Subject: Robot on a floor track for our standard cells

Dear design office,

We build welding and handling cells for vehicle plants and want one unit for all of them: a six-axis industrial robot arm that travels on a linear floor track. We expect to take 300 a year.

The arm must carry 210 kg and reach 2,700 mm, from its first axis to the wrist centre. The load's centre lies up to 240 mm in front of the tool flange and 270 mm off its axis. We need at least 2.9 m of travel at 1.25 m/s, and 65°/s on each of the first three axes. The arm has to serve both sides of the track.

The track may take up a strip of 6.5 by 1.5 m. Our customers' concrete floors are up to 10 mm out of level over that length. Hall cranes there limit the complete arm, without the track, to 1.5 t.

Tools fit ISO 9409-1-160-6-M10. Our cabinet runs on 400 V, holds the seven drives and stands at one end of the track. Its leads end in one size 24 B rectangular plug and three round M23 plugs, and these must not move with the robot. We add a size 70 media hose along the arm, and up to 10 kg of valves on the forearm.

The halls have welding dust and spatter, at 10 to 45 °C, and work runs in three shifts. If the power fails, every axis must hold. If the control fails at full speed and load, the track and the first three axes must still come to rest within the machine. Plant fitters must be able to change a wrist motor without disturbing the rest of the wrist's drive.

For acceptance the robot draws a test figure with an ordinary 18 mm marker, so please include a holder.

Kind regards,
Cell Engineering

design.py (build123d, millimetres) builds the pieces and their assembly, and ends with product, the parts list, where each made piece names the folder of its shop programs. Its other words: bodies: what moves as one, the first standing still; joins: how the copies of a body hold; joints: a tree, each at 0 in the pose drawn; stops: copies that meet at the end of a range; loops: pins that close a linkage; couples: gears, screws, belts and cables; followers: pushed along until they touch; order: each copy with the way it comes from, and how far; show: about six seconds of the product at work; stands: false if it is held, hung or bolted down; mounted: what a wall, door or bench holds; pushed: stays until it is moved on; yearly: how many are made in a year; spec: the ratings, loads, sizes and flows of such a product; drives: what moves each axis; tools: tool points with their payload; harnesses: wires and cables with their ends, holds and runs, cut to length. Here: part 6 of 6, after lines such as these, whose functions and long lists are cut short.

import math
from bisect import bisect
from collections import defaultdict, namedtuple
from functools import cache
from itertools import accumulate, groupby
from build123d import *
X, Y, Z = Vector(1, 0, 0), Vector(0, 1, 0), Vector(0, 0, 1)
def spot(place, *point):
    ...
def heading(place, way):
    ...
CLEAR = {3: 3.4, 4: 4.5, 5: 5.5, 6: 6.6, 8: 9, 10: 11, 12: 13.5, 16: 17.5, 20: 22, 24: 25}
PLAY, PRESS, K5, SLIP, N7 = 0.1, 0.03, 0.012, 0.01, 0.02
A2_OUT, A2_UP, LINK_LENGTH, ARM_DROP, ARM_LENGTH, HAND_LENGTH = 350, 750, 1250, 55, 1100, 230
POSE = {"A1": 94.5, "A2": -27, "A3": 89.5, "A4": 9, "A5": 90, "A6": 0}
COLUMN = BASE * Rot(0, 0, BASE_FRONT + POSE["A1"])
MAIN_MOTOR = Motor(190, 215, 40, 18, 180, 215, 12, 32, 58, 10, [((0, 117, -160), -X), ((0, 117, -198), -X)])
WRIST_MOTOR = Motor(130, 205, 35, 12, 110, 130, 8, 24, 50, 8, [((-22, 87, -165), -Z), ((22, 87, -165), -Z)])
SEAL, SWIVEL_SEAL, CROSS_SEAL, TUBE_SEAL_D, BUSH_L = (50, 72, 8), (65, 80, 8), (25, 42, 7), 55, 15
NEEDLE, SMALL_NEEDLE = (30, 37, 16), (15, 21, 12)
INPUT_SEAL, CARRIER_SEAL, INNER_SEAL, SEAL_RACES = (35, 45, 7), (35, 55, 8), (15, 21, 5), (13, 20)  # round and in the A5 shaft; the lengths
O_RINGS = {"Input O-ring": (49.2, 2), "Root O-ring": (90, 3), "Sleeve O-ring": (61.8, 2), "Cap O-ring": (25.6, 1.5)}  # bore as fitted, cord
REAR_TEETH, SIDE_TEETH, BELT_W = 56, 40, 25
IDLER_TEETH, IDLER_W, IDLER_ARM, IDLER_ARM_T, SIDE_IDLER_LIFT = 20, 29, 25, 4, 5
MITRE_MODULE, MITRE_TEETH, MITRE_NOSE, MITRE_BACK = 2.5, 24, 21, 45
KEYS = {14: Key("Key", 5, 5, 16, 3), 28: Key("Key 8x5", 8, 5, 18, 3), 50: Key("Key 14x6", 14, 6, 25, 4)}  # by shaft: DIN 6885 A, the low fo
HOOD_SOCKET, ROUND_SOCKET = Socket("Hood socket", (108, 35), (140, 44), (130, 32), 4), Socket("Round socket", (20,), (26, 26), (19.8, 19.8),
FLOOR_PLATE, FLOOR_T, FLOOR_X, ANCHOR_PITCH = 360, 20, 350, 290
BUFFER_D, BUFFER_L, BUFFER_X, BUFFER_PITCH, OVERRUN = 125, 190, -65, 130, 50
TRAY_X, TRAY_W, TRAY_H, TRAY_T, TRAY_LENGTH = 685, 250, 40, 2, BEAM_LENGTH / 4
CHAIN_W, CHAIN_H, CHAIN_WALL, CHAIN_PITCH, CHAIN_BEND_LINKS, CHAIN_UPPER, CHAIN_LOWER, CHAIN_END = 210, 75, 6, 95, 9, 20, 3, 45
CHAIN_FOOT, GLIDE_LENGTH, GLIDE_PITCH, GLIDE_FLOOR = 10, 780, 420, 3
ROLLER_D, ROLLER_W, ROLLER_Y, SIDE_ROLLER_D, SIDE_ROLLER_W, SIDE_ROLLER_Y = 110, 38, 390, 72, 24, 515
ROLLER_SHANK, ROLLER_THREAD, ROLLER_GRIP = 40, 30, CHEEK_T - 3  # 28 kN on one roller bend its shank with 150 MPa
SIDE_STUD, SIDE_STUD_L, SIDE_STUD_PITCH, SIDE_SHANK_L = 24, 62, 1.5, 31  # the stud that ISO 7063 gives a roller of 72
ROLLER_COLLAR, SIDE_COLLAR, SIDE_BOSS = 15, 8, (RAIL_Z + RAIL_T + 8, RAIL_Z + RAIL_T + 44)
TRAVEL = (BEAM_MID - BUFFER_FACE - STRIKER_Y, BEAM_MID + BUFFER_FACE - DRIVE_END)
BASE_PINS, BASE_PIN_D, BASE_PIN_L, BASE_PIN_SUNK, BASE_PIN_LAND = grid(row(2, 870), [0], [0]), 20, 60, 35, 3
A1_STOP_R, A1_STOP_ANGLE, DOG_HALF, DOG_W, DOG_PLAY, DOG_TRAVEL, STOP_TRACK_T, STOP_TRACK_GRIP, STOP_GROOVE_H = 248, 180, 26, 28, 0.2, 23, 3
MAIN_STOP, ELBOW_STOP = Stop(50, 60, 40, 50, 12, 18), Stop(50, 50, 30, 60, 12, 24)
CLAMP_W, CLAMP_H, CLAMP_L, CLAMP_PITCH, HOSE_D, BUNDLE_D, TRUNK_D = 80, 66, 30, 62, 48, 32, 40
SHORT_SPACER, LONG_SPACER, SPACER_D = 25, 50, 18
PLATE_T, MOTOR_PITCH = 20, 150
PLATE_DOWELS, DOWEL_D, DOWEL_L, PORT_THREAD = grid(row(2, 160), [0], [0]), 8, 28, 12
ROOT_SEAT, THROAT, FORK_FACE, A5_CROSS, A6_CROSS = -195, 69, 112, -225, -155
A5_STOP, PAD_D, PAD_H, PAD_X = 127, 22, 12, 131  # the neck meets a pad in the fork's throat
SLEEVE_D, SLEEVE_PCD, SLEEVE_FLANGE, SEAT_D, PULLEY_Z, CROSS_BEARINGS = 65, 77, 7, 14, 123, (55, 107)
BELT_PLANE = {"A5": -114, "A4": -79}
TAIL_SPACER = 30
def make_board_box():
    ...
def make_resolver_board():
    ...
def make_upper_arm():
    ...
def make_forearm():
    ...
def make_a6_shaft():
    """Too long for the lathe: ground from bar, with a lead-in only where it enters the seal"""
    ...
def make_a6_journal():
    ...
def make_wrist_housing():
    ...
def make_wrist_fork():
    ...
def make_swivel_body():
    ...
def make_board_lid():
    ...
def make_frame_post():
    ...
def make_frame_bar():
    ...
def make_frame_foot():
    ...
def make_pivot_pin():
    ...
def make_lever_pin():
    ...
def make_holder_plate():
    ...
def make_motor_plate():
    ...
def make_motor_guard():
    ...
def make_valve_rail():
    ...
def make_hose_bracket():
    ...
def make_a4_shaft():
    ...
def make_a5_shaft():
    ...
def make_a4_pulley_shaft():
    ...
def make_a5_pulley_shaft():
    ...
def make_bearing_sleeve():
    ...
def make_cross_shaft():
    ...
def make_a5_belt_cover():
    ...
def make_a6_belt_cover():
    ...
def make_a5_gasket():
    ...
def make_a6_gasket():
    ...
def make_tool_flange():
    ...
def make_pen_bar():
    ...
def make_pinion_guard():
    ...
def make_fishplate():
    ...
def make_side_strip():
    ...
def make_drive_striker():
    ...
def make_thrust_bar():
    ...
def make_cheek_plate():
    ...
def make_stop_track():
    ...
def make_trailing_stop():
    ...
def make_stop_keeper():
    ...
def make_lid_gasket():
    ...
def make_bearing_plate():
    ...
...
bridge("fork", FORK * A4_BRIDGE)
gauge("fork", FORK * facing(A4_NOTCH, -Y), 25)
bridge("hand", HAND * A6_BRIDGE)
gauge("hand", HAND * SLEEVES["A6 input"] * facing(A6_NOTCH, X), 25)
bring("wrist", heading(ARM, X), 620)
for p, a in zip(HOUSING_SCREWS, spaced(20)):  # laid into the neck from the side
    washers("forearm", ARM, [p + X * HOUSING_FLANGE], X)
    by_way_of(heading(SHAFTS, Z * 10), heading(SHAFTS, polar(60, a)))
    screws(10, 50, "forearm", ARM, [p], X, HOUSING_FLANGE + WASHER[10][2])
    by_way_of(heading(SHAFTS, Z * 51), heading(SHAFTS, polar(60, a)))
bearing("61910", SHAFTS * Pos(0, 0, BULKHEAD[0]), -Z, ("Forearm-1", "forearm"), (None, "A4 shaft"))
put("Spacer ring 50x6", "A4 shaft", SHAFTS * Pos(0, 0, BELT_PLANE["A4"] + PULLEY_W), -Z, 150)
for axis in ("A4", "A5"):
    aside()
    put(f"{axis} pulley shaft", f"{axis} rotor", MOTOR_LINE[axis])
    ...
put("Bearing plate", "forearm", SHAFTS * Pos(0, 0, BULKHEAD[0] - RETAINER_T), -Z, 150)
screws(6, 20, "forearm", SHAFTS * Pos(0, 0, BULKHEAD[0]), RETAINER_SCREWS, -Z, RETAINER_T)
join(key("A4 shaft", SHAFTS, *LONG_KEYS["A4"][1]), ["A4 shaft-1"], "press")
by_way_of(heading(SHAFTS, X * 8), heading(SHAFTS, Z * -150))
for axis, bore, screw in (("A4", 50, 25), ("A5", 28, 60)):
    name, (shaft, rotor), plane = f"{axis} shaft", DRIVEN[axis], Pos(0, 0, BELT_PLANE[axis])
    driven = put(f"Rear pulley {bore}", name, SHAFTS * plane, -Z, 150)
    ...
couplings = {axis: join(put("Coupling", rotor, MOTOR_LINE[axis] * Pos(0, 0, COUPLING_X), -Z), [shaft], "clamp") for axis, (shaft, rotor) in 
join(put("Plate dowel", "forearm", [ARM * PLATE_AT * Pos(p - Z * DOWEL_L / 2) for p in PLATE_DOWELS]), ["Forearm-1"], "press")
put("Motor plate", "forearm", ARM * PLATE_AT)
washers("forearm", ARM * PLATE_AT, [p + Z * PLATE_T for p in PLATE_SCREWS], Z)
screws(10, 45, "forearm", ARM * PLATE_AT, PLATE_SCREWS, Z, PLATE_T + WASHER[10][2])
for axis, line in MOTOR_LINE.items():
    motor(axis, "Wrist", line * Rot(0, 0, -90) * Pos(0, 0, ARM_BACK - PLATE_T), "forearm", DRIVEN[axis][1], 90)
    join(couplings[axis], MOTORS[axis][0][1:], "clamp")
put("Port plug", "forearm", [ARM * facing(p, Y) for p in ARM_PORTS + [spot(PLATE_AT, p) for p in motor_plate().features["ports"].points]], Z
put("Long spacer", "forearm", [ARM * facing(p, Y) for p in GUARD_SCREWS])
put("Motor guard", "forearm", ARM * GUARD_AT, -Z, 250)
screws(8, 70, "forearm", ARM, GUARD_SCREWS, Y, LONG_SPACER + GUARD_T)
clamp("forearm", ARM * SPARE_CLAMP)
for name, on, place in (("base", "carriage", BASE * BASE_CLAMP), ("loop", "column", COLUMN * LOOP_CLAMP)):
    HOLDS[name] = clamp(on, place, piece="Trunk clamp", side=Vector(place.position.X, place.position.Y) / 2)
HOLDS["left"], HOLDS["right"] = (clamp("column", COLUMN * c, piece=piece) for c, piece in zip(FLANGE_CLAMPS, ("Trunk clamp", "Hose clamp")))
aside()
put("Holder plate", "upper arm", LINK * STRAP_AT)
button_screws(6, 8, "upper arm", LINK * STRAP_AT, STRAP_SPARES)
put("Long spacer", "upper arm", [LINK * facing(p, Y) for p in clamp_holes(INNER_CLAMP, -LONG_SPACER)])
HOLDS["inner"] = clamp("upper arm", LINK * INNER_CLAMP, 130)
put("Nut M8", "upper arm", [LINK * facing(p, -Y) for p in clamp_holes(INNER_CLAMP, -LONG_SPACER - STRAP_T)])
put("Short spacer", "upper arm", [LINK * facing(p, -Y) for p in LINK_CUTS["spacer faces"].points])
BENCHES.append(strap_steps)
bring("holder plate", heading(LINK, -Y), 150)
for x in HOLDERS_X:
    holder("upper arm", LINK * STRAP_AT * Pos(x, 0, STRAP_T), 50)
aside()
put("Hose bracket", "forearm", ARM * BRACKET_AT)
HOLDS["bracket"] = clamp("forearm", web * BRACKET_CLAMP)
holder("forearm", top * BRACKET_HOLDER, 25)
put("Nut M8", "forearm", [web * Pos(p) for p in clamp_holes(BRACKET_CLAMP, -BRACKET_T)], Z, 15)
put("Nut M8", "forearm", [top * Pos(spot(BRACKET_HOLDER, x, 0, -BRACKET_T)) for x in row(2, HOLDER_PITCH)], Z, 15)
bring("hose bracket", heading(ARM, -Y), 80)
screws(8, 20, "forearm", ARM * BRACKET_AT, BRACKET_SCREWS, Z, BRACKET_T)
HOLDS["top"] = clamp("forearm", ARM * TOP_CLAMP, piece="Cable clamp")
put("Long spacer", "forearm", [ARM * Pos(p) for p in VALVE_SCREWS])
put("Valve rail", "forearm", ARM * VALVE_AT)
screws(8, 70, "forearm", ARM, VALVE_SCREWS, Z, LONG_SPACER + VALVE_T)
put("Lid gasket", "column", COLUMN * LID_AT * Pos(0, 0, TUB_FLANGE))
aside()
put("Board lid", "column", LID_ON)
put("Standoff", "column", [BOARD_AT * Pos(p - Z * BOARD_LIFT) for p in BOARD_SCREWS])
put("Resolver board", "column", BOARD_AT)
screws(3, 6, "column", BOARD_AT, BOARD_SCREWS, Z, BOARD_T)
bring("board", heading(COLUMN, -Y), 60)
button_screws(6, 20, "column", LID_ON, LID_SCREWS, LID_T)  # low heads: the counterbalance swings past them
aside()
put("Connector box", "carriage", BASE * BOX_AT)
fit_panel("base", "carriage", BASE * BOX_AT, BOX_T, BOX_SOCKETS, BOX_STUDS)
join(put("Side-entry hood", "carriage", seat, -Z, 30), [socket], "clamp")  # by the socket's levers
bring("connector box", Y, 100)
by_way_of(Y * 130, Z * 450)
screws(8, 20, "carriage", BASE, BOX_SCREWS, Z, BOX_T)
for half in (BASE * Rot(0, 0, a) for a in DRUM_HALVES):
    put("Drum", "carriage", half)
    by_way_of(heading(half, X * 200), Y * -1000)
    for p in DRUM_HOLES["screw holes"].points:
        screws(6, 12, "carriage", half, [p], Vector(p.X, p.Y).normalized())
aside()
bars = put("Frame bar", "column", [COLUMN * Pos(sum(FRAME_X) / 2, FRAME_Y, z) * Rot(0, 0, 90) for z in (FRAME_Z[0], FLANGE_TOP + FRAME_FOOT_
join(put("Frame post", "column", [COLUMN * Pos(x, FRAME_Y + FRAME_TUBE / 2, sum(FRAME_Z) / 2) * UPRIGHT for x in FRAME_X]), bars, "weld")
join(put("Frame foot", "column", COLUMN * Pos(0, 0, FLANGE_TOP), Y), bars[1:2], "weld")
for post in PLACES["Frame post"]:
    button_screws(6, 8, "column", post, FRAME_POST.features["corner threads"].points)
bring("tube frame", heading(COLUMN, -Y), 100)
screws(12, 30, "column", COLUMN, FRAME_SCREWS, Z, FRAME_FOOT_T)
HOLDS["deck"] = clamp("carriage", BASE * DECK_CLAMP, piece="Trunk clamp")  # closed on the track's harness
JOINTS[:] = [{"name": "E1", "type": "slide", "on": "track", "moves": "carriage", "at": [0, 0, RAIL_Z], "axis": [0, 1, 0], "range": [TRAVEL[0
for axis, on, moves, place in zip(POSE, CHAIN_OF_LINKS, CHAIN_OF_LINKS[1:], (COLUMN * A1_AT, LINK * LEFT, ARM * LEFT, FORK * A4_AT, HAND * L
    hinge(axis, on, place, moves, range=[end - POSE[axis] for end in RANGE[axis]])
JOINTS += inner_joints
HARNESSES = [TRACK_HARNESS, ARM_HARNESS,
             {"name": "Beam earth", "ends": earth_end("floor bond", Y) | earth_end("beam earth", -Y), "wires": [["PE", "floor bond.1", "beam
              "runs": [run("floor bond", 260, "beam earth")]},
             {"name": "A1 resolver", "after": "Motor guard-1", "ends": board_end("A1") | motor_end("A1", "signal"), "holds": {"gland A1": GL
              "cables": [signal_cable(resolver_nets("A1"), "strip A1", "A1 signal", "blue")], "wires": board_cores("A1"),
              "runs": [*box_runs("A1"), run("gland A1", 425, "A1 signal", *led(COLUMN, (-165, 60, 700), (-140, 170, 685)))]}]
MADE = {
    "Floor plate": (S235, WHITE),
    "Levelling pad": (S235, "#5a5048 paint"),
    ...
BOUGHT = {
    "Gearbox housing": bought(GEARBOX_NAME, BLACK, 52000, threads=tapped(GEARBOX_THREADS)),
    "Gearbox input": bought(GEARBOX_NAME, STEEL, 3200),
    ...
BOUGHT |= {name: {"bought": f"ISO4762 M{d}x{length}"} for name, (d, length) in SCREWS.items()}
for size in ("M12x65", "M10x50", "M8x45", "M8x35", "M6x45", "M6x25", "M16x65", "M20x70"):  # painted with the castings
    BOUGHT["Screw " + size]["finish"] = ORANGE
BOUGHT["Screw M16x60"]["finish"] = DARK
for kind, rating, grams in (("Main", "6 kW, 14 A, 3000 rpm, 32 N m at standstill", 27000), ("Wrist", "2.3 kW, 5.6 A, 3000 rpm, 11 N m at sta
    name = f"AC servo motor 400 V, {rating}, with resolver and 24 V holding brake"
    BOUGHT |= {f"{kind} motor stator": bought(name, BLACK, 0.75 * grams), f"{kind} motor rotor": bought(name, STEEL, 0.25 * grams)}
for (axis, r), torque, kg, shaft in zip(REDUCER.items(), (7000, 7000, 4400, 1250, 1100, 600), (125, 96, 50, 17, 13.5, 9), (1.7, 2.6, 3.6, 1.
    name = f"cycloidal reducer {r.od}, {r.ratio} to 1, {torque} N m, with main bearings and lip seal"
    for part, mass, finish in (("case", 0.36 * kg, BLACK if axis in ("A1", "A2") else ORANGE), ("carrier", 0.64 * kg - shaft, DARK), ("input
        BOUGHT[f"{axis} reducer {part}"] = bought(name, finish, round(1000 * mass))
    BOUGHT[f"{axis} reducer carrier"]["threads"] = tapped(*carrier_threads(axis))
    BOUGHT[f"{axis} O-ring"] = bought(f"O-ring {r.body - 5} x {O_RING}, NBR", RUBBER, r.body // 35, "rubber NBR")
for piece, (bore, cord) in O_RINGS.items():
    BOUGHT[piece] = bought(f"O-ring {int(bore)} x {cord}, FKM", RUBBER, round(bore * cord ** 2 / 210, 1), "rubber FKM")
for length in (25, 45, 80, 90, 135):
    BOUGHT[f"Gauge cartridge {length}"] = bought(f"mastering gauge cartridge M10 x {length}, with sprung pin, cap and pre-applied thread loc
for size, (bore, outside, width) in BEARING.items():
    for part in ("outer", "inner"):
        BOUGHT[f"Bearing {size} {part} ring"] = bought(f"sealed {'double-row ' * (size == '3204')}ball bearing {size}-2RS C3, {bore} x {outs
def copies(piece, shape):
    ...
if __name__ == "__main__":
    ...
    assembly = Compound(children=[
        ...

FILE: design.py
        *copies("Board lid", make_board_lid()),  # Board lid
        *copies("Resolver board", make_resolver_board()),  # Resolver board
        *copies("Frame post", make_frame_post()),  # Frame post
        *copies("Frame bar", make_frame_bar()),  # Frame bar
        *copies("Frame foot", make_frame_foot()),  # Frame foot
        *copies("Pivot pin", make_pivot_pin()),  # Pivot pin
        *copies("Lever pin", make_lever_pin()),  # Lever pin
        *copies("Upper arm", make_upper_arm()),  # Upper arm
        *copies("Holder plate", make_holder_plate()),  # Holder plate
        *copies("Forearm", make_forearm()),  # Forearm
        *copies("Motor plate", make_motor_plate()),  # Motor plate
        *copies("Motor guard", make_motor_guard()),  # Motor guard
        *copies("Valve rail", make_valve_rail()),  # Valve rail
        *copies("Hose bracket", make_hose_bracket()),  # Hose bracket
        *copies("A4 shaft", make_a4_shaft()),  # A4 shaft
        *copies("A5 shaft", make_a5_shaft()),  # A5 shaft
        *copies("A6 shaft", make_a6_shaft()),  # A6 shaft
        *copies("A6 journal", make_a6_journal()),  # A6 journal
        *copies("A4 pulley shaft", make_a4_pulley_shaft()),  # A4 pulley shaft
        *copies("A5 pulley shaft", make_a5_pulley_shaft()),  # A5 pulley shaft
        *copies("Wrist housing", make_wrist_housing()),  # Wrist housing
        *copies("Wrist fork", make_wrist_fork()),  # Wrist fork
        *copies("Swivel body", make_swivel_body()),  # Swivel body
        *copies("Bearing sleeve", make_bearing_sleeve()),  # Bearing sleeve
        *copies("Cross shaft", make_cross_shaft()),  # Cross shaft
        *copies("A5 belt cover", make_a5_belt_cover()),  # A5 belt cover
        *copies("A6 belt cover", make_a6_belt_cover()),  # A6 belt cover
        *copies("A5 gasket", make_a5_gasket()),  # A5 gasket
        *copies("A6 gasket", make_a6_gasket()),  # A6 gasket
        *copies("Tool flange", make_tool_flange()),  # Tool flange
        *copies("Pen bar", make_pen_bar()),  # Pen bar
        *copies("Pinion guard", make_pinion_guard()),  # Pinion guard
        *copies("Fishplate", make_fishplate()),  # Fishplate
        *copies("Side strip", make_side_strip()),  # Side strip
        *copies("Drive striker", make_drive_striker()),  # Drive striker
        *copies("Thrust bar", make_thrust_bar()),  # Thrust bar
        *copies("Cheek plate", make_cheek_plate()),  # Cheek plate
        *copies("Stop track", make_stop_track()),  # Stop track
        *copies("Trailing stop", make_trailing_stop()),  # Trailing stop
        *copies("Stop keeper", make_stop_keeper()),  # Stop keeper
        *copies("Lid gasket", make_lid_gasket()),  # Lid gasket
        *copies("Bearing plate", make_bearing_plate()),  # Bearing plate
        *copies("Bearing ring", make_bearing_ring()),  # Bearing ring
        *copies("Bearing cap", make_bearing_cap()),  # Bearing cap
        *copies("Gauge bridge", make_gauge_bridge()),  # Gauge bridge
        *copies("Board box", make_board_box()),  # Board box
        *copies("Main motor stator", make_motor_stator(MAIN_MOTOR)),  # Main motor stator
        *copies("Main motor rotor", make_motor_rotor(MAIN_MOTOR)),  # Main motor rotor
        *copies("Wrist motor stator", make_motor_stator(WRIST_MOTOR)),  # Wrist motor stator
        *copies("Wrist motor rotor", make_motor_rotor(WRIST_MOTOR)),  # Wrist motor rotor
        *copies("A1 reducer case", make_reducer_case("A1")),  # A1 reducer case
        *copies("A1 reducer carrier", make_reducer_carrier("A1")),  # A1 reducer carrier
        *copies("A1 reducer input", make_reducer_input("A1")),  # A1 reducer input
        *copies("A2 reducer case", make_reducer_case("A2")),  # A2 reducer case
        *copies("A2 reducer carrier", make_reducer_carrier("A2")),  # A2 reducer carrier
        *copies("A2 reducer input", make_reducer_input("A2")),  # A2 reducer input
        *copies("A3 reducer case", make_reducer_case("A3")),  # A3 reducer case
        *copies("A3 reducer carrier", make_reducer_carrier("A3")),  # A3 reducer carrier
        *copies("A3 reducer input", make_reducer_input("A3")),  # A3 reducer input
        *copies("A4 reducer case", make_reducer_case("A4")),  # A4 reducer case
        *copies("A4 reducer carrier", make_reducer_carrier("A4")),  # A4 reducer carrier
        *copies("A4 reducer input", make_reducer_input("A4")),  # A4 reducer input
        *copies("A5 reducer case", make_reducer_case("A5")),  # A5 reducer case
        *copies("A5 reducer carrier", make_reducer_carrier("A5")),  # A5 reducer carrier
        *copies("A5 reducer input", make_reducer_input("A5")),  # A5 reducer input
        *copies("A6 reducer case", make_reducer_case("A6")),  # A6 reducer case
        *copies("A6 reducer carrier", make_reducer_carrier("A6")),  # A6 reducer carrier
        *copies("A6 reducer input", make_reducer_input("A6")),  # A6 reducer input
        *copies("A1 O-ring", make_case_o_ring("A1")),  # A1 O-ring
        *copies("A2 O-ring", make_case_o_ring("A2")),  # A2 O-ring
        *copies("A3 O-ring", make_case_o_ring("A3")),  # A3 O-ring
        *copies("A4 O-ring", make_case_o_ring("A4")),  # A4 O-ring
        *copies("A5 O-ring", make_case_o_ring("A5")),  # A5 O-ring
        *copies("A6 O-ring", make_case_o_ring("A6")),  # A6 O-ring
        *copies("Input O-ring", make_o_ring(*O_RINGS["Input O-ring"])),  # Input O-ring
        *copies("Root O-ring", make_o_ring(*O_RINGS["Root O-ring"])),  # Root O-ring
        *copies("Sleeve O-ring", make_o_ring(*O_RINGS["Sleeve O-ring"])),  # Sleeve O-ring
        *copies("Cap O-ring", make_o_ring(*O_RINGS["Cap O-ring"])),  # Cap O-ring
        *copies("Bearing 6004 outer ring", make_race("6004", False)),  # Bearing 6004 outer ring
        *copies("Bearing 6004 inner ring", make_race("6004", True)),  # Bearing 6004 inner ring
        *copies("Bearing 6006 outer ring", make_race("6006", False)),  # Bearing 6006 outer ring
        *copies("Bearing 6006 inner ring", make_race("6006", True)),  # Bearing 6006 inner ring
        *copies("Bearing 61910 outer ring", make_race("61910", False)),  # Bearing 61910 outer ring
        *copies("Bearing 61910 inner ring", make_race("61910", True)),  # Bearing 61910 inner ring
        *copies("Bearing 61813 outer ring", make_race("61813", False)),  # Bearing 61813 outer ring
        *copies("Bearing 61813 inner ring", make_race("61813", True)),  # Bearing 61813 inner ring
        *copies("Bearing 6001 outer ring", make_race("6001", False)),  # Bearing 6001 outer ring
        *copies("Bearing 6001 inner ring", make_race("6001", True)),  # Bearing 6001 inner ring
        *copies("Bearing 3204 outer ring", make_race("3204", False)),  # Bearing 3204 outer ring
        *copies("Bearing 3204 inner ring", make_race("3204", True)),  # Bearing 3204 inner ring
        *copies("Gearbox housing", make_gearbox()),  # Gearbox housing
        *copies("Gearbox input", make_gearbox_input()),  # Gearbox input
        *copies("Gearbox output", make_gearbox_output()),  # Gearbox output
        *copies("End washer", ring(CLEAR[16], 56, 0, END_WASHER_T)),  # End washer
        *copies("Roller stud", make_roller_stud(ROLLER_D, ROLLER_W, ROLLER_COLLAR, ROLLER_SHANK, ROLLER_GRIP, ROLLER_THREAD, 75)),  # Roller stud
        *copies("Roller ring", make_roller_ring(ROLLER_D, ROLLER_W, ROLLER_COLLAR)),  # Roller ring
        *copies("Side roller stud", make_roller_stud(SIDE_ROLLER_D, SIDE_ROLLER_W, SIDE_COLLAR, SIDE_STUD, SIDE_SHANK_L + 1, SIDE_STUD, SIDE_STUD_L)),  # Side roller stud
        *copies("Side roller ring", make_roller_ring(SIDE_ROLLER_D, SIDE_ROLLER_W, SIDE_COLLAR)),  # Side roller ring
        *copies("Rail brush", make_brush()),  # Rail brush
        *copies("End buffer", make_buffer(BUFFER_D, BUFFER_L, 16, 32)),  # End buffer
        *copies("Stop buffer", make_stop_pin(MAIN_STOP)),  # Stop buffer
        *copies("Elbow buffer", make_stop_pin(ELBOW_STOP)),  # Elbow buffer
        *copies("Stop pad", make_buffer(PAD_D, PAD_H, 6, 7)),  # Stop pad
        *copies("Gauge cartridge 25", make_gauge_cartridge(25)),  # Gauge cartridge 25
        *copies("Gauge cartridge 45", make_gauge_cartridge(45)),  # Gauge cartridge 45
        *copies("Gauge cartridge 80", make_gauge_cartridge(80)),  # Gauge cartridge 80
        *copies("Gauge cartridge 90", make_gauge_cartridge(90)),  # Gauge cartridge 90
        *copies("Gauge cartridge 135", make_gauge_cartridge(135)),  # Gauge cartridge 135
        *copies("Floor anchor", make_anchor(16, FLOOR_T)),  # Floor anchor
        *copies("Tray anchor", make_tray_anchor(TRAY_T)),  # Tray anchor
        *copies("Glide anchor", make_tray_anchor(TRAY_T + GLIDE_FLOOR)),  # Glide anchor
        *copies("Chain link", make_chain_link()),  # Chain link
        *copies("Moving chain bracket", make_chain_bracket(False)),  # Moving chain bracket
        *copies("Fixed chain bracket", make_chain_bracket(True)),  # Fixed chain bracket
        *copies("Glide strip", make_glide_strip()),  # Glide strip
        *copies("Tie mount", make_tie_mount()),  # Tie mount
        *copies("Trunk clamp", make_hose_clamp(TRUNK_D)),  # Trunk clamp
        *copies("Cable clamp", make_hose_clamp(BUNDLE_D)),  # Cable clamp
        *copies("Balancer cylinder", make_balancer_cylinder()),  # Balancer cylinder
        *copies("Balancer dial", make_balancer_dial()),  # Balancer dial
        *copies("Balancer rod", make_balancer_rod()),  # Balancer rod
        *copies("Pivot pin bearing", make_eye_bearing(*PIVOT_BEARING)),  # Pivot pin bearing
        *copies("Lever pin bearing", make_eye_bearing(*ROD_BEARING)),  # Lever pin bearing
        *copies("Plate dowel", make_dowel(DOWEL_D, DOWEL_L)),  # Plate dowel
        *copies("Locating pin", make_dowel(BASE_PIN_D, BASE_PIN_L)),  # Locating pin
        *copies("Flat-sided pin", make_flat_sided_pin()),  # Flat-sided pin
        *copies("Lock screw", make_lock_screw()),  # Lock screw
        *copies("Shaft circlip 40", make_shaft_circlip(40)),  # Shaft circlip 40
        *copies("Shaft circlip 50", make_shaft_circlip(50)),  # Shaft circlip 50
        *copies("Input seal", make_shaft_seal(*INPUT_SEAL)),  # Input seal
        *copies("Carrier seal", make_shaft_seal(*CARRIER_SEAL)),  # Carrier seal
        *copies("Inner seal", make_shaft_seal(*INNER_SEAL)),  # Inner seal
        *copies("Rear seal race", ring(30, INPUT_SEAL[0], 0, SEAL_RACES[0])),  # Rear seal race
        *copies("Front seal race", ring(30, CARRIER_SEAL[0], 0, SEAL_RACES[1])),  # Front seal race
        *copies("Shaft seal", make_shaft_seal(*SEAL)),  # Shaft seal
        *copies("Tube seal", make_shaft_seal(TUBE_SEAL_D - PLAY, *SEAL[1:])),  # Tube seal
        *copies("Swivel seal", make_shaft_seal(*SWIVEL_SEAL)),  # Swivel seal

        *copies("Cross seal", make_shaft_seal(*CROSS_SEAL)),  # Cross seal
        *copies("Seal ring", ring(20, CROSS_SEAL[0], 0, CROSS_BEARINGS[0] - MITRE_BACK)),  # Seal ring
        *copies("Circlip", make_circlip()),  # Circlip
        *copies("Needle bearing", ring(*NEEDLE[:2], 0, NEEDLE[2])),  # Needle bearing
        *copies("Small needle bearing", ring(SMALL_NEEDLE[0] + 0.03, SMALL_NEEDLE[1], 0, SMALL_NEEDLE[2])),  # Small needle bearing
        *copies("Steady bush", ring(15.1, 16.95, 0, BUSH_L)),  # Steady bush
        *copies("Spacer ring 20x4", ring(20.1, 26, 0, 4)),  # Spacer ring 20x4
        *copies("Spacer ring 50x6", ring(50.1, 56, 0, 6)),  # Spacer ring 50x6
        *copies("Spacer ring 20x30", ring(20.1, 26, 0, TAIL_SPACER)),  # Spacer ring 20x30
        *copies("Tensioner arm", make_idler_arm()),  # Tensioner arm
        *copies("Tensioner wheel", make_idler_wheel()),  # Tensioner wheel
        *copies("Tensioner spacer", ring(CLEAR[8], SPACER_D, 0, BELT_PLANE["A4"] - BELT_PLANE["A5"])),  # Tensioner spacer
        *copies("Side tensioner spacer", ring(CLEAR[8], SPACER_D, 0, SIDE_IDLER_LIFT)),  # Side tensioner spacer
        *copies("Key", make_key(KEYS[14])),  # Key
        *copies("Key 8x5", make_key(KEYS[28])),  # Key 8x5
        *copies("Key 14x6", make_key(KEYS[50])),  # Key 14x6
        *copies("Coupling", make_coupling()),  # Coupling
        *copies("Mitre gear 14", make_mitre_gear(14)),  # Mitre gear 14
        *copies("Mitre gear 28", make_mitre_gear(28)),  # Mitre gear 28
        *copies("Motor pulley", make_pulley(REAR_TEETH, 28, flanged=True, bush=1210)),  # Motor pulley
        *copies("Rear pulley 28", make_pulley(REAR_TEETH, 28, bush=1210)),  # Rear pulley 28
        *copies("Rear pulley 50", make_pulley(REAR_TEETH, 50 + SLIP, key=KEYS[50].width)),  # Rear pulley 50
        *copies("Cross pulley", make_pulley(SIDE_TEETH, SEAT_D - SLIP, flanged=True, bush=1108, key=KEYS[SEAT_D].width)),  # Cross pulley
        *copies("Side pulley", make_pulley(SIDE_TEETH, SEAT_D - SLIP, bush=1108, key=KEYS[SEAT_D].width)),  # Side pulley
        *copies("Rear belt", make_belt(REAR_TEETH, MOTOR_PITCH)),  # Rear belt
        *copies("A5 side belt", make_belt(SIDE_TEETH, -A5_CROSS)),  # A5 side belt
        *copies("A6 side belt", make_belt(SIDE_TEETH, -A6_CROSS)),  # A6 side belt
        *copies("Hose holder", make_hose_holder()),  # Hose holder
        *copies("Holder ball", make_holder_ball()),  # Holder ball
        *copies("Hose clamp", make_hose_clamp(HOSE_D)),  # Hose clamp
        *copies("Short spacer", ring(CLEAR[8], SPACER_D, 0, SHORT_SPACER)),  # Short spacer
        *copies("Long spacer", ring(CLEAR[8], SPACER_D, 0, LONG_SPACER)),  # Long spacer
        *copies("Oil plug", make_screw_plug(16)),  # Oil plug
        *copies("Flush plug", make_flush_plug()),  # Flush plug
        *copies("Port plug", make_screw_plug(PORT_THREAD)),  # Port plug
        *copies("Cable gland", make_cable_gland()),  # Cable gland
        *copies("Standoff", make_standoff()),  # Standoff
        *copies("Hood socket", make_socket(HOOD_SOCKET)),  # Hood socket
        *copies("Hood inlet", make_hood_inlet()),  # Hood inlet
        *copies("Round inlet", make_round_inlet()),  # Round inlet
        *copies("Side-entry hood", make_hood(HOOD_GLAND)),  # Side-entry hood
        *copies("Round socket", make_socket(ROUND_SOCKET)),  # Round socket
        *copies("Set screw", make_set_screw(5, 10)),  # Set screw
        *copies("Marker", make_marker()),  # Marker
        *copies("Bolt M20x50", make_bolt(20, 50)),  # Bolt M20x50
        *copies("Jack screw", make_bolt(20, 50)),  # Jack screw
        *copies("Jack nut", make_nut(20)),  # Jack nut
        *copies("Bolt M20x45", make_bolt(20, 45)),  # Bolt M20x45
        *copies("Bolt M24x80", make_bolt(24, 80)),  # Bolt M24x80
        *copies("Nut M8", make_nut(8)),  # Nut M8
        *copies("Nut M10", make_nut(10)),  # Nut M10
        *copies("Nut M24", make_nut(SIDE_STUD)),  # Nut M24
        *copies("Nut M30", make_nut(30)),  # Nut M30
        *copies("Washer M5", make_washer(5)),  # Washer M5
        *copies("Washer M8", make_washer(8)),  # Washer M8
        *copies("Washer M10", make_washer(10)),  # Washer M10
        *copies("Washer M20", make_washer(20)),  # Washer M20
        *copies("Washer M30", make_washer(30)),  # Washer M30
        *copies("Button screw M5x12", make_button_screw(5, 12)),  # Button screw M5x12
        *copies("Button screw M5x16", make_button_screw(5, 16)),  # Button screw M5x16
        *copies("Button screw M6x8", make_button_screw(6, 8)),  # Button screw M6x8
        *copies("Button screw M6x20", make_button_screw(6, 20)),  # Button screw M6x20
        *copies("Button screw M6x25", make_button_screw(6, 25)),  # Button screw M6x25
        *copies("Screw M3x6", make_cap_screw(3, 6)),  # Screw M3x6
        *copies("Screw M3x10", make_cap_screw(3, 10)),  # Screw M3x10
        *copies("Screw M4x10", make_cap_screw(4, 10)),  # Screw M4x10
        *copies("Screw M5x12", make_cap_screw(5, 12)),  # Screw M5x12
        *copies("Screw M6x12", make_cap_screw(6, 12)),  # Screw M6x12
        *copies("Screw M6x20", make_cap_screw(6, 20)),  # Screw M6x20
        *copies("Screw M6x25", make_cap_screw(6, 25)),  # Screw M6x25
        *copies("Screw M6x45", make_cap_screw(6, 45)),  # Screw M6x45
        *copies("Screw M8x14", make_cap_screw(8, 14)),  # Screw M8x14
        *copies("Screw M8x20", make_cap_screw(8, 20)),  # Screw M8x20
        *copies("Screw M8x25", make_cap_screw(8, 25)),  # Screw M8x25
        *copies("Screw M8x30", make_cap_screw(8, 30)),  # Screw M8x30
        *copies("Screw M8x35", make_cap_screw(8, 35)),  # Screw M8x35
        *copies("Screw M8x45", make_cap_screw(8, 45)),  # Screw M8x45
        *copies("Screw M8x50", make_cap_screw(8, 50)),  # Screw M8x50
        *copies("Screw M8x60", make_cap_screw(8, 60)),  # Screw M8x60
        *copies("Screw M8x70", make_cap_screw(8, 70)),  # Screw M8x70
        *copies("Screw M8x80", make_cap_screw(8, 80)),  # Screw M8x80
        *copies("Screw M8x130", make_cap_screw(8, 130)),  # Screw M8x130
        *copies("Screw M10x16", make_cap_screw(10, 16)),  # Screw M10x16
        *copies("Screw M10x25", make_cap_screw(10, 25)),  # Screw M10x25
        *copies("Screw M10x45", make_cap_screw(10, 45)),  # Screw M10x45
        *copies("Screw M10x50", make_cap_screw(10, 50)),  # Screw M10x50
        *copies("Screw M10x100", make_cap_screw(10, 100)),  # Screw M10x100
        *copies("Screw M12x30", make_cap_screw(12, 30)),  # Screw M12x30
        *copies("Screw M12x35", make_cap_screw(12, 35)),  # Screw M12x35
        *copies("Screw M12x50", make_cap_screw(12, 50)),  # Screw M12x50
        *copies("Screw M12x60", make_cap_screw(12, 60)),  # Screw M12x60
        *copies("Screw M12x65", make_cap_screw(12, 65)),  # Screw M12x65
        *copies("Screw M16x40", make_cap_screw(16, 40)),  # Screw M16x40
        *copies("Screw M16x60", make_cap_screw(16, 60)),  # Screw M16x60
        *copies("Screw M16x65", make_cap_screw(16, 65)),  # Screw M16x65
        *copies("Screw M16x80", make_cap_screw(16, 80)),  # Screw M16x80
        *copies("Screw M16x100", make_cap_screw(16, 100)),  # Screw M16x100
        *copies("Screw M16x120", make_cap_screw(16, 120)),  # Screw M16x120
        *copies("Screw M20x70", make_cap_screw(20, 70)),  # Screw M20x70
        *copies("Screw M20x80", make_cap_screw(20, 80)),  # Screw M20x80
        *copies("Screw M20x110", make_cap_screw(20, 110)),  # Screw M20x110
    ])

RATINGS = {"E1": (6500, 16000, 1450), "A1": (5900, 14700, 86), "A2": (6700, 16900, 84), "A3": (4400, 11000, 84), "A4": (1180, 2950, 100), "A5": (1070, 2690, 110), "A6": (600, 1500, 184)}
CYCLE = [(0, -14, 4, 0, -10, 0), (-12, -32, 8, 25, -28, 50), (-30, -48, 2, 65, -35, 125), (-44, -55, -8, 90, -30, 180), (-40, -44, -18, 70, -32, 140), (-28, -24, -24, 30, -38, 60), (-18, -8, -20, 0, -40, 0),
         (-8, -16, -10, -15, -60, -35), (8, -32, 6, -40, -100, -85), (25, -45, 20, -60, -130, -120), (22, -38, 17, -48, -105, -95), (14, -24, 11, -28, -62, -55), (5, -9, 4, -10, -22, -18), (0, 0, 0, 0, 0, 0)]


def rolled(links):
    """The track's and the chain's joints, once so many links have been laid down."""
    pins = [pin for pin in range(CHAIN_UPPER + 6) if pin != CHAIN_LOWER + CHAIN_BEND_LINKS - 1]
    return {"E1": -2 * CHAIN_PITCH * links} | {f"link {pin + 1}": bent(pin) - bent(pin, links) for pin in pins}

product = {
    "name": "Six-axis industrial robot, 210 kg, on a linear floor track",
    "yearly": 300,
    "pieces": {name: {"folder": name.lower().replace(" ", "_"), "material": material, "finish": finish} for name, (material, finish) in MADE.items()} | BOUGHT,
    "bodies": dict(BODIES),
    "joins": JOINS,
    "joints": JOINTS,
    "couples": COUPLES,
    "loops": [{"between": ["rod", "upper arm"], "at": list(spot(COLUMN, LEVER_POINT)), "axis": list(heading(COLUMN, Y))},
              {"between": [f"link {len(PINS) - 1}", "carriage"], "at": list(PINS[-1].position), "axis": [1, 0, 0]}],
    # A1's trailing stop, the stop pins of A2 and A3 and the pads of A5 stand just beyond the controller's range, as E1's buffers do
    "stops": [{"joint": "E1", "at": TRAVEL[0], "between": ["Striker-1", "End buffer-3"]}, {"joint": "E1", "at": TRAVEL[1], "between": ["Drive striker-1", "End buffer-1"]},
              *[{"joint": "trailing stop", "at": side * DOG_TRAVEL, "between": ["Trailing stop-1", "Stop track-1"]} for side in (-1, 1)]],
    "followers": [{"joint": "trailing stop", "between": ["Trailing stop-1", "Stop buffer-1"], "pushed": True}],
    "drives": [{"joint": axis, "by": MOTORS[axis][0], "rated": rated, "peak": peak, "speed": speed, "brake": True} | ({"with": "A4"} if axis in ("A5", "A6") else {})
               for axis, (rated, peak, speed) in RATINGS.items()],
    "tools": [{"on": "Tool flange-1", "at": list(spot(TOOL, 0, 0, HAND_LENGTH)), "payload_kg": 210}],
    "harnesses": HARNESSES,
    "order": BENCHES[0],
    "mounted": [name for name in BODIES["track"] if name.startswith(("Floor plate", "Floor anchor", "Tray", "Glide anchor"))],
    "stands": False,
    # Mass, estimated: arm 1270, beam 325 a metre, floor plates 280, carriage 440 and drive 100 kg
    "spec": {"grams": 3715000, "volts": 400, "mates": [["Tool flange-1", "PCD 160"]]},
    "show": [{"move": dict(zip(POSE, arm)) | rolled(min(k, len(CYCLE) - k)), "seconds": 0.48, "steady": True} for k, arm in enumerate(CYCLE, 1)],
}
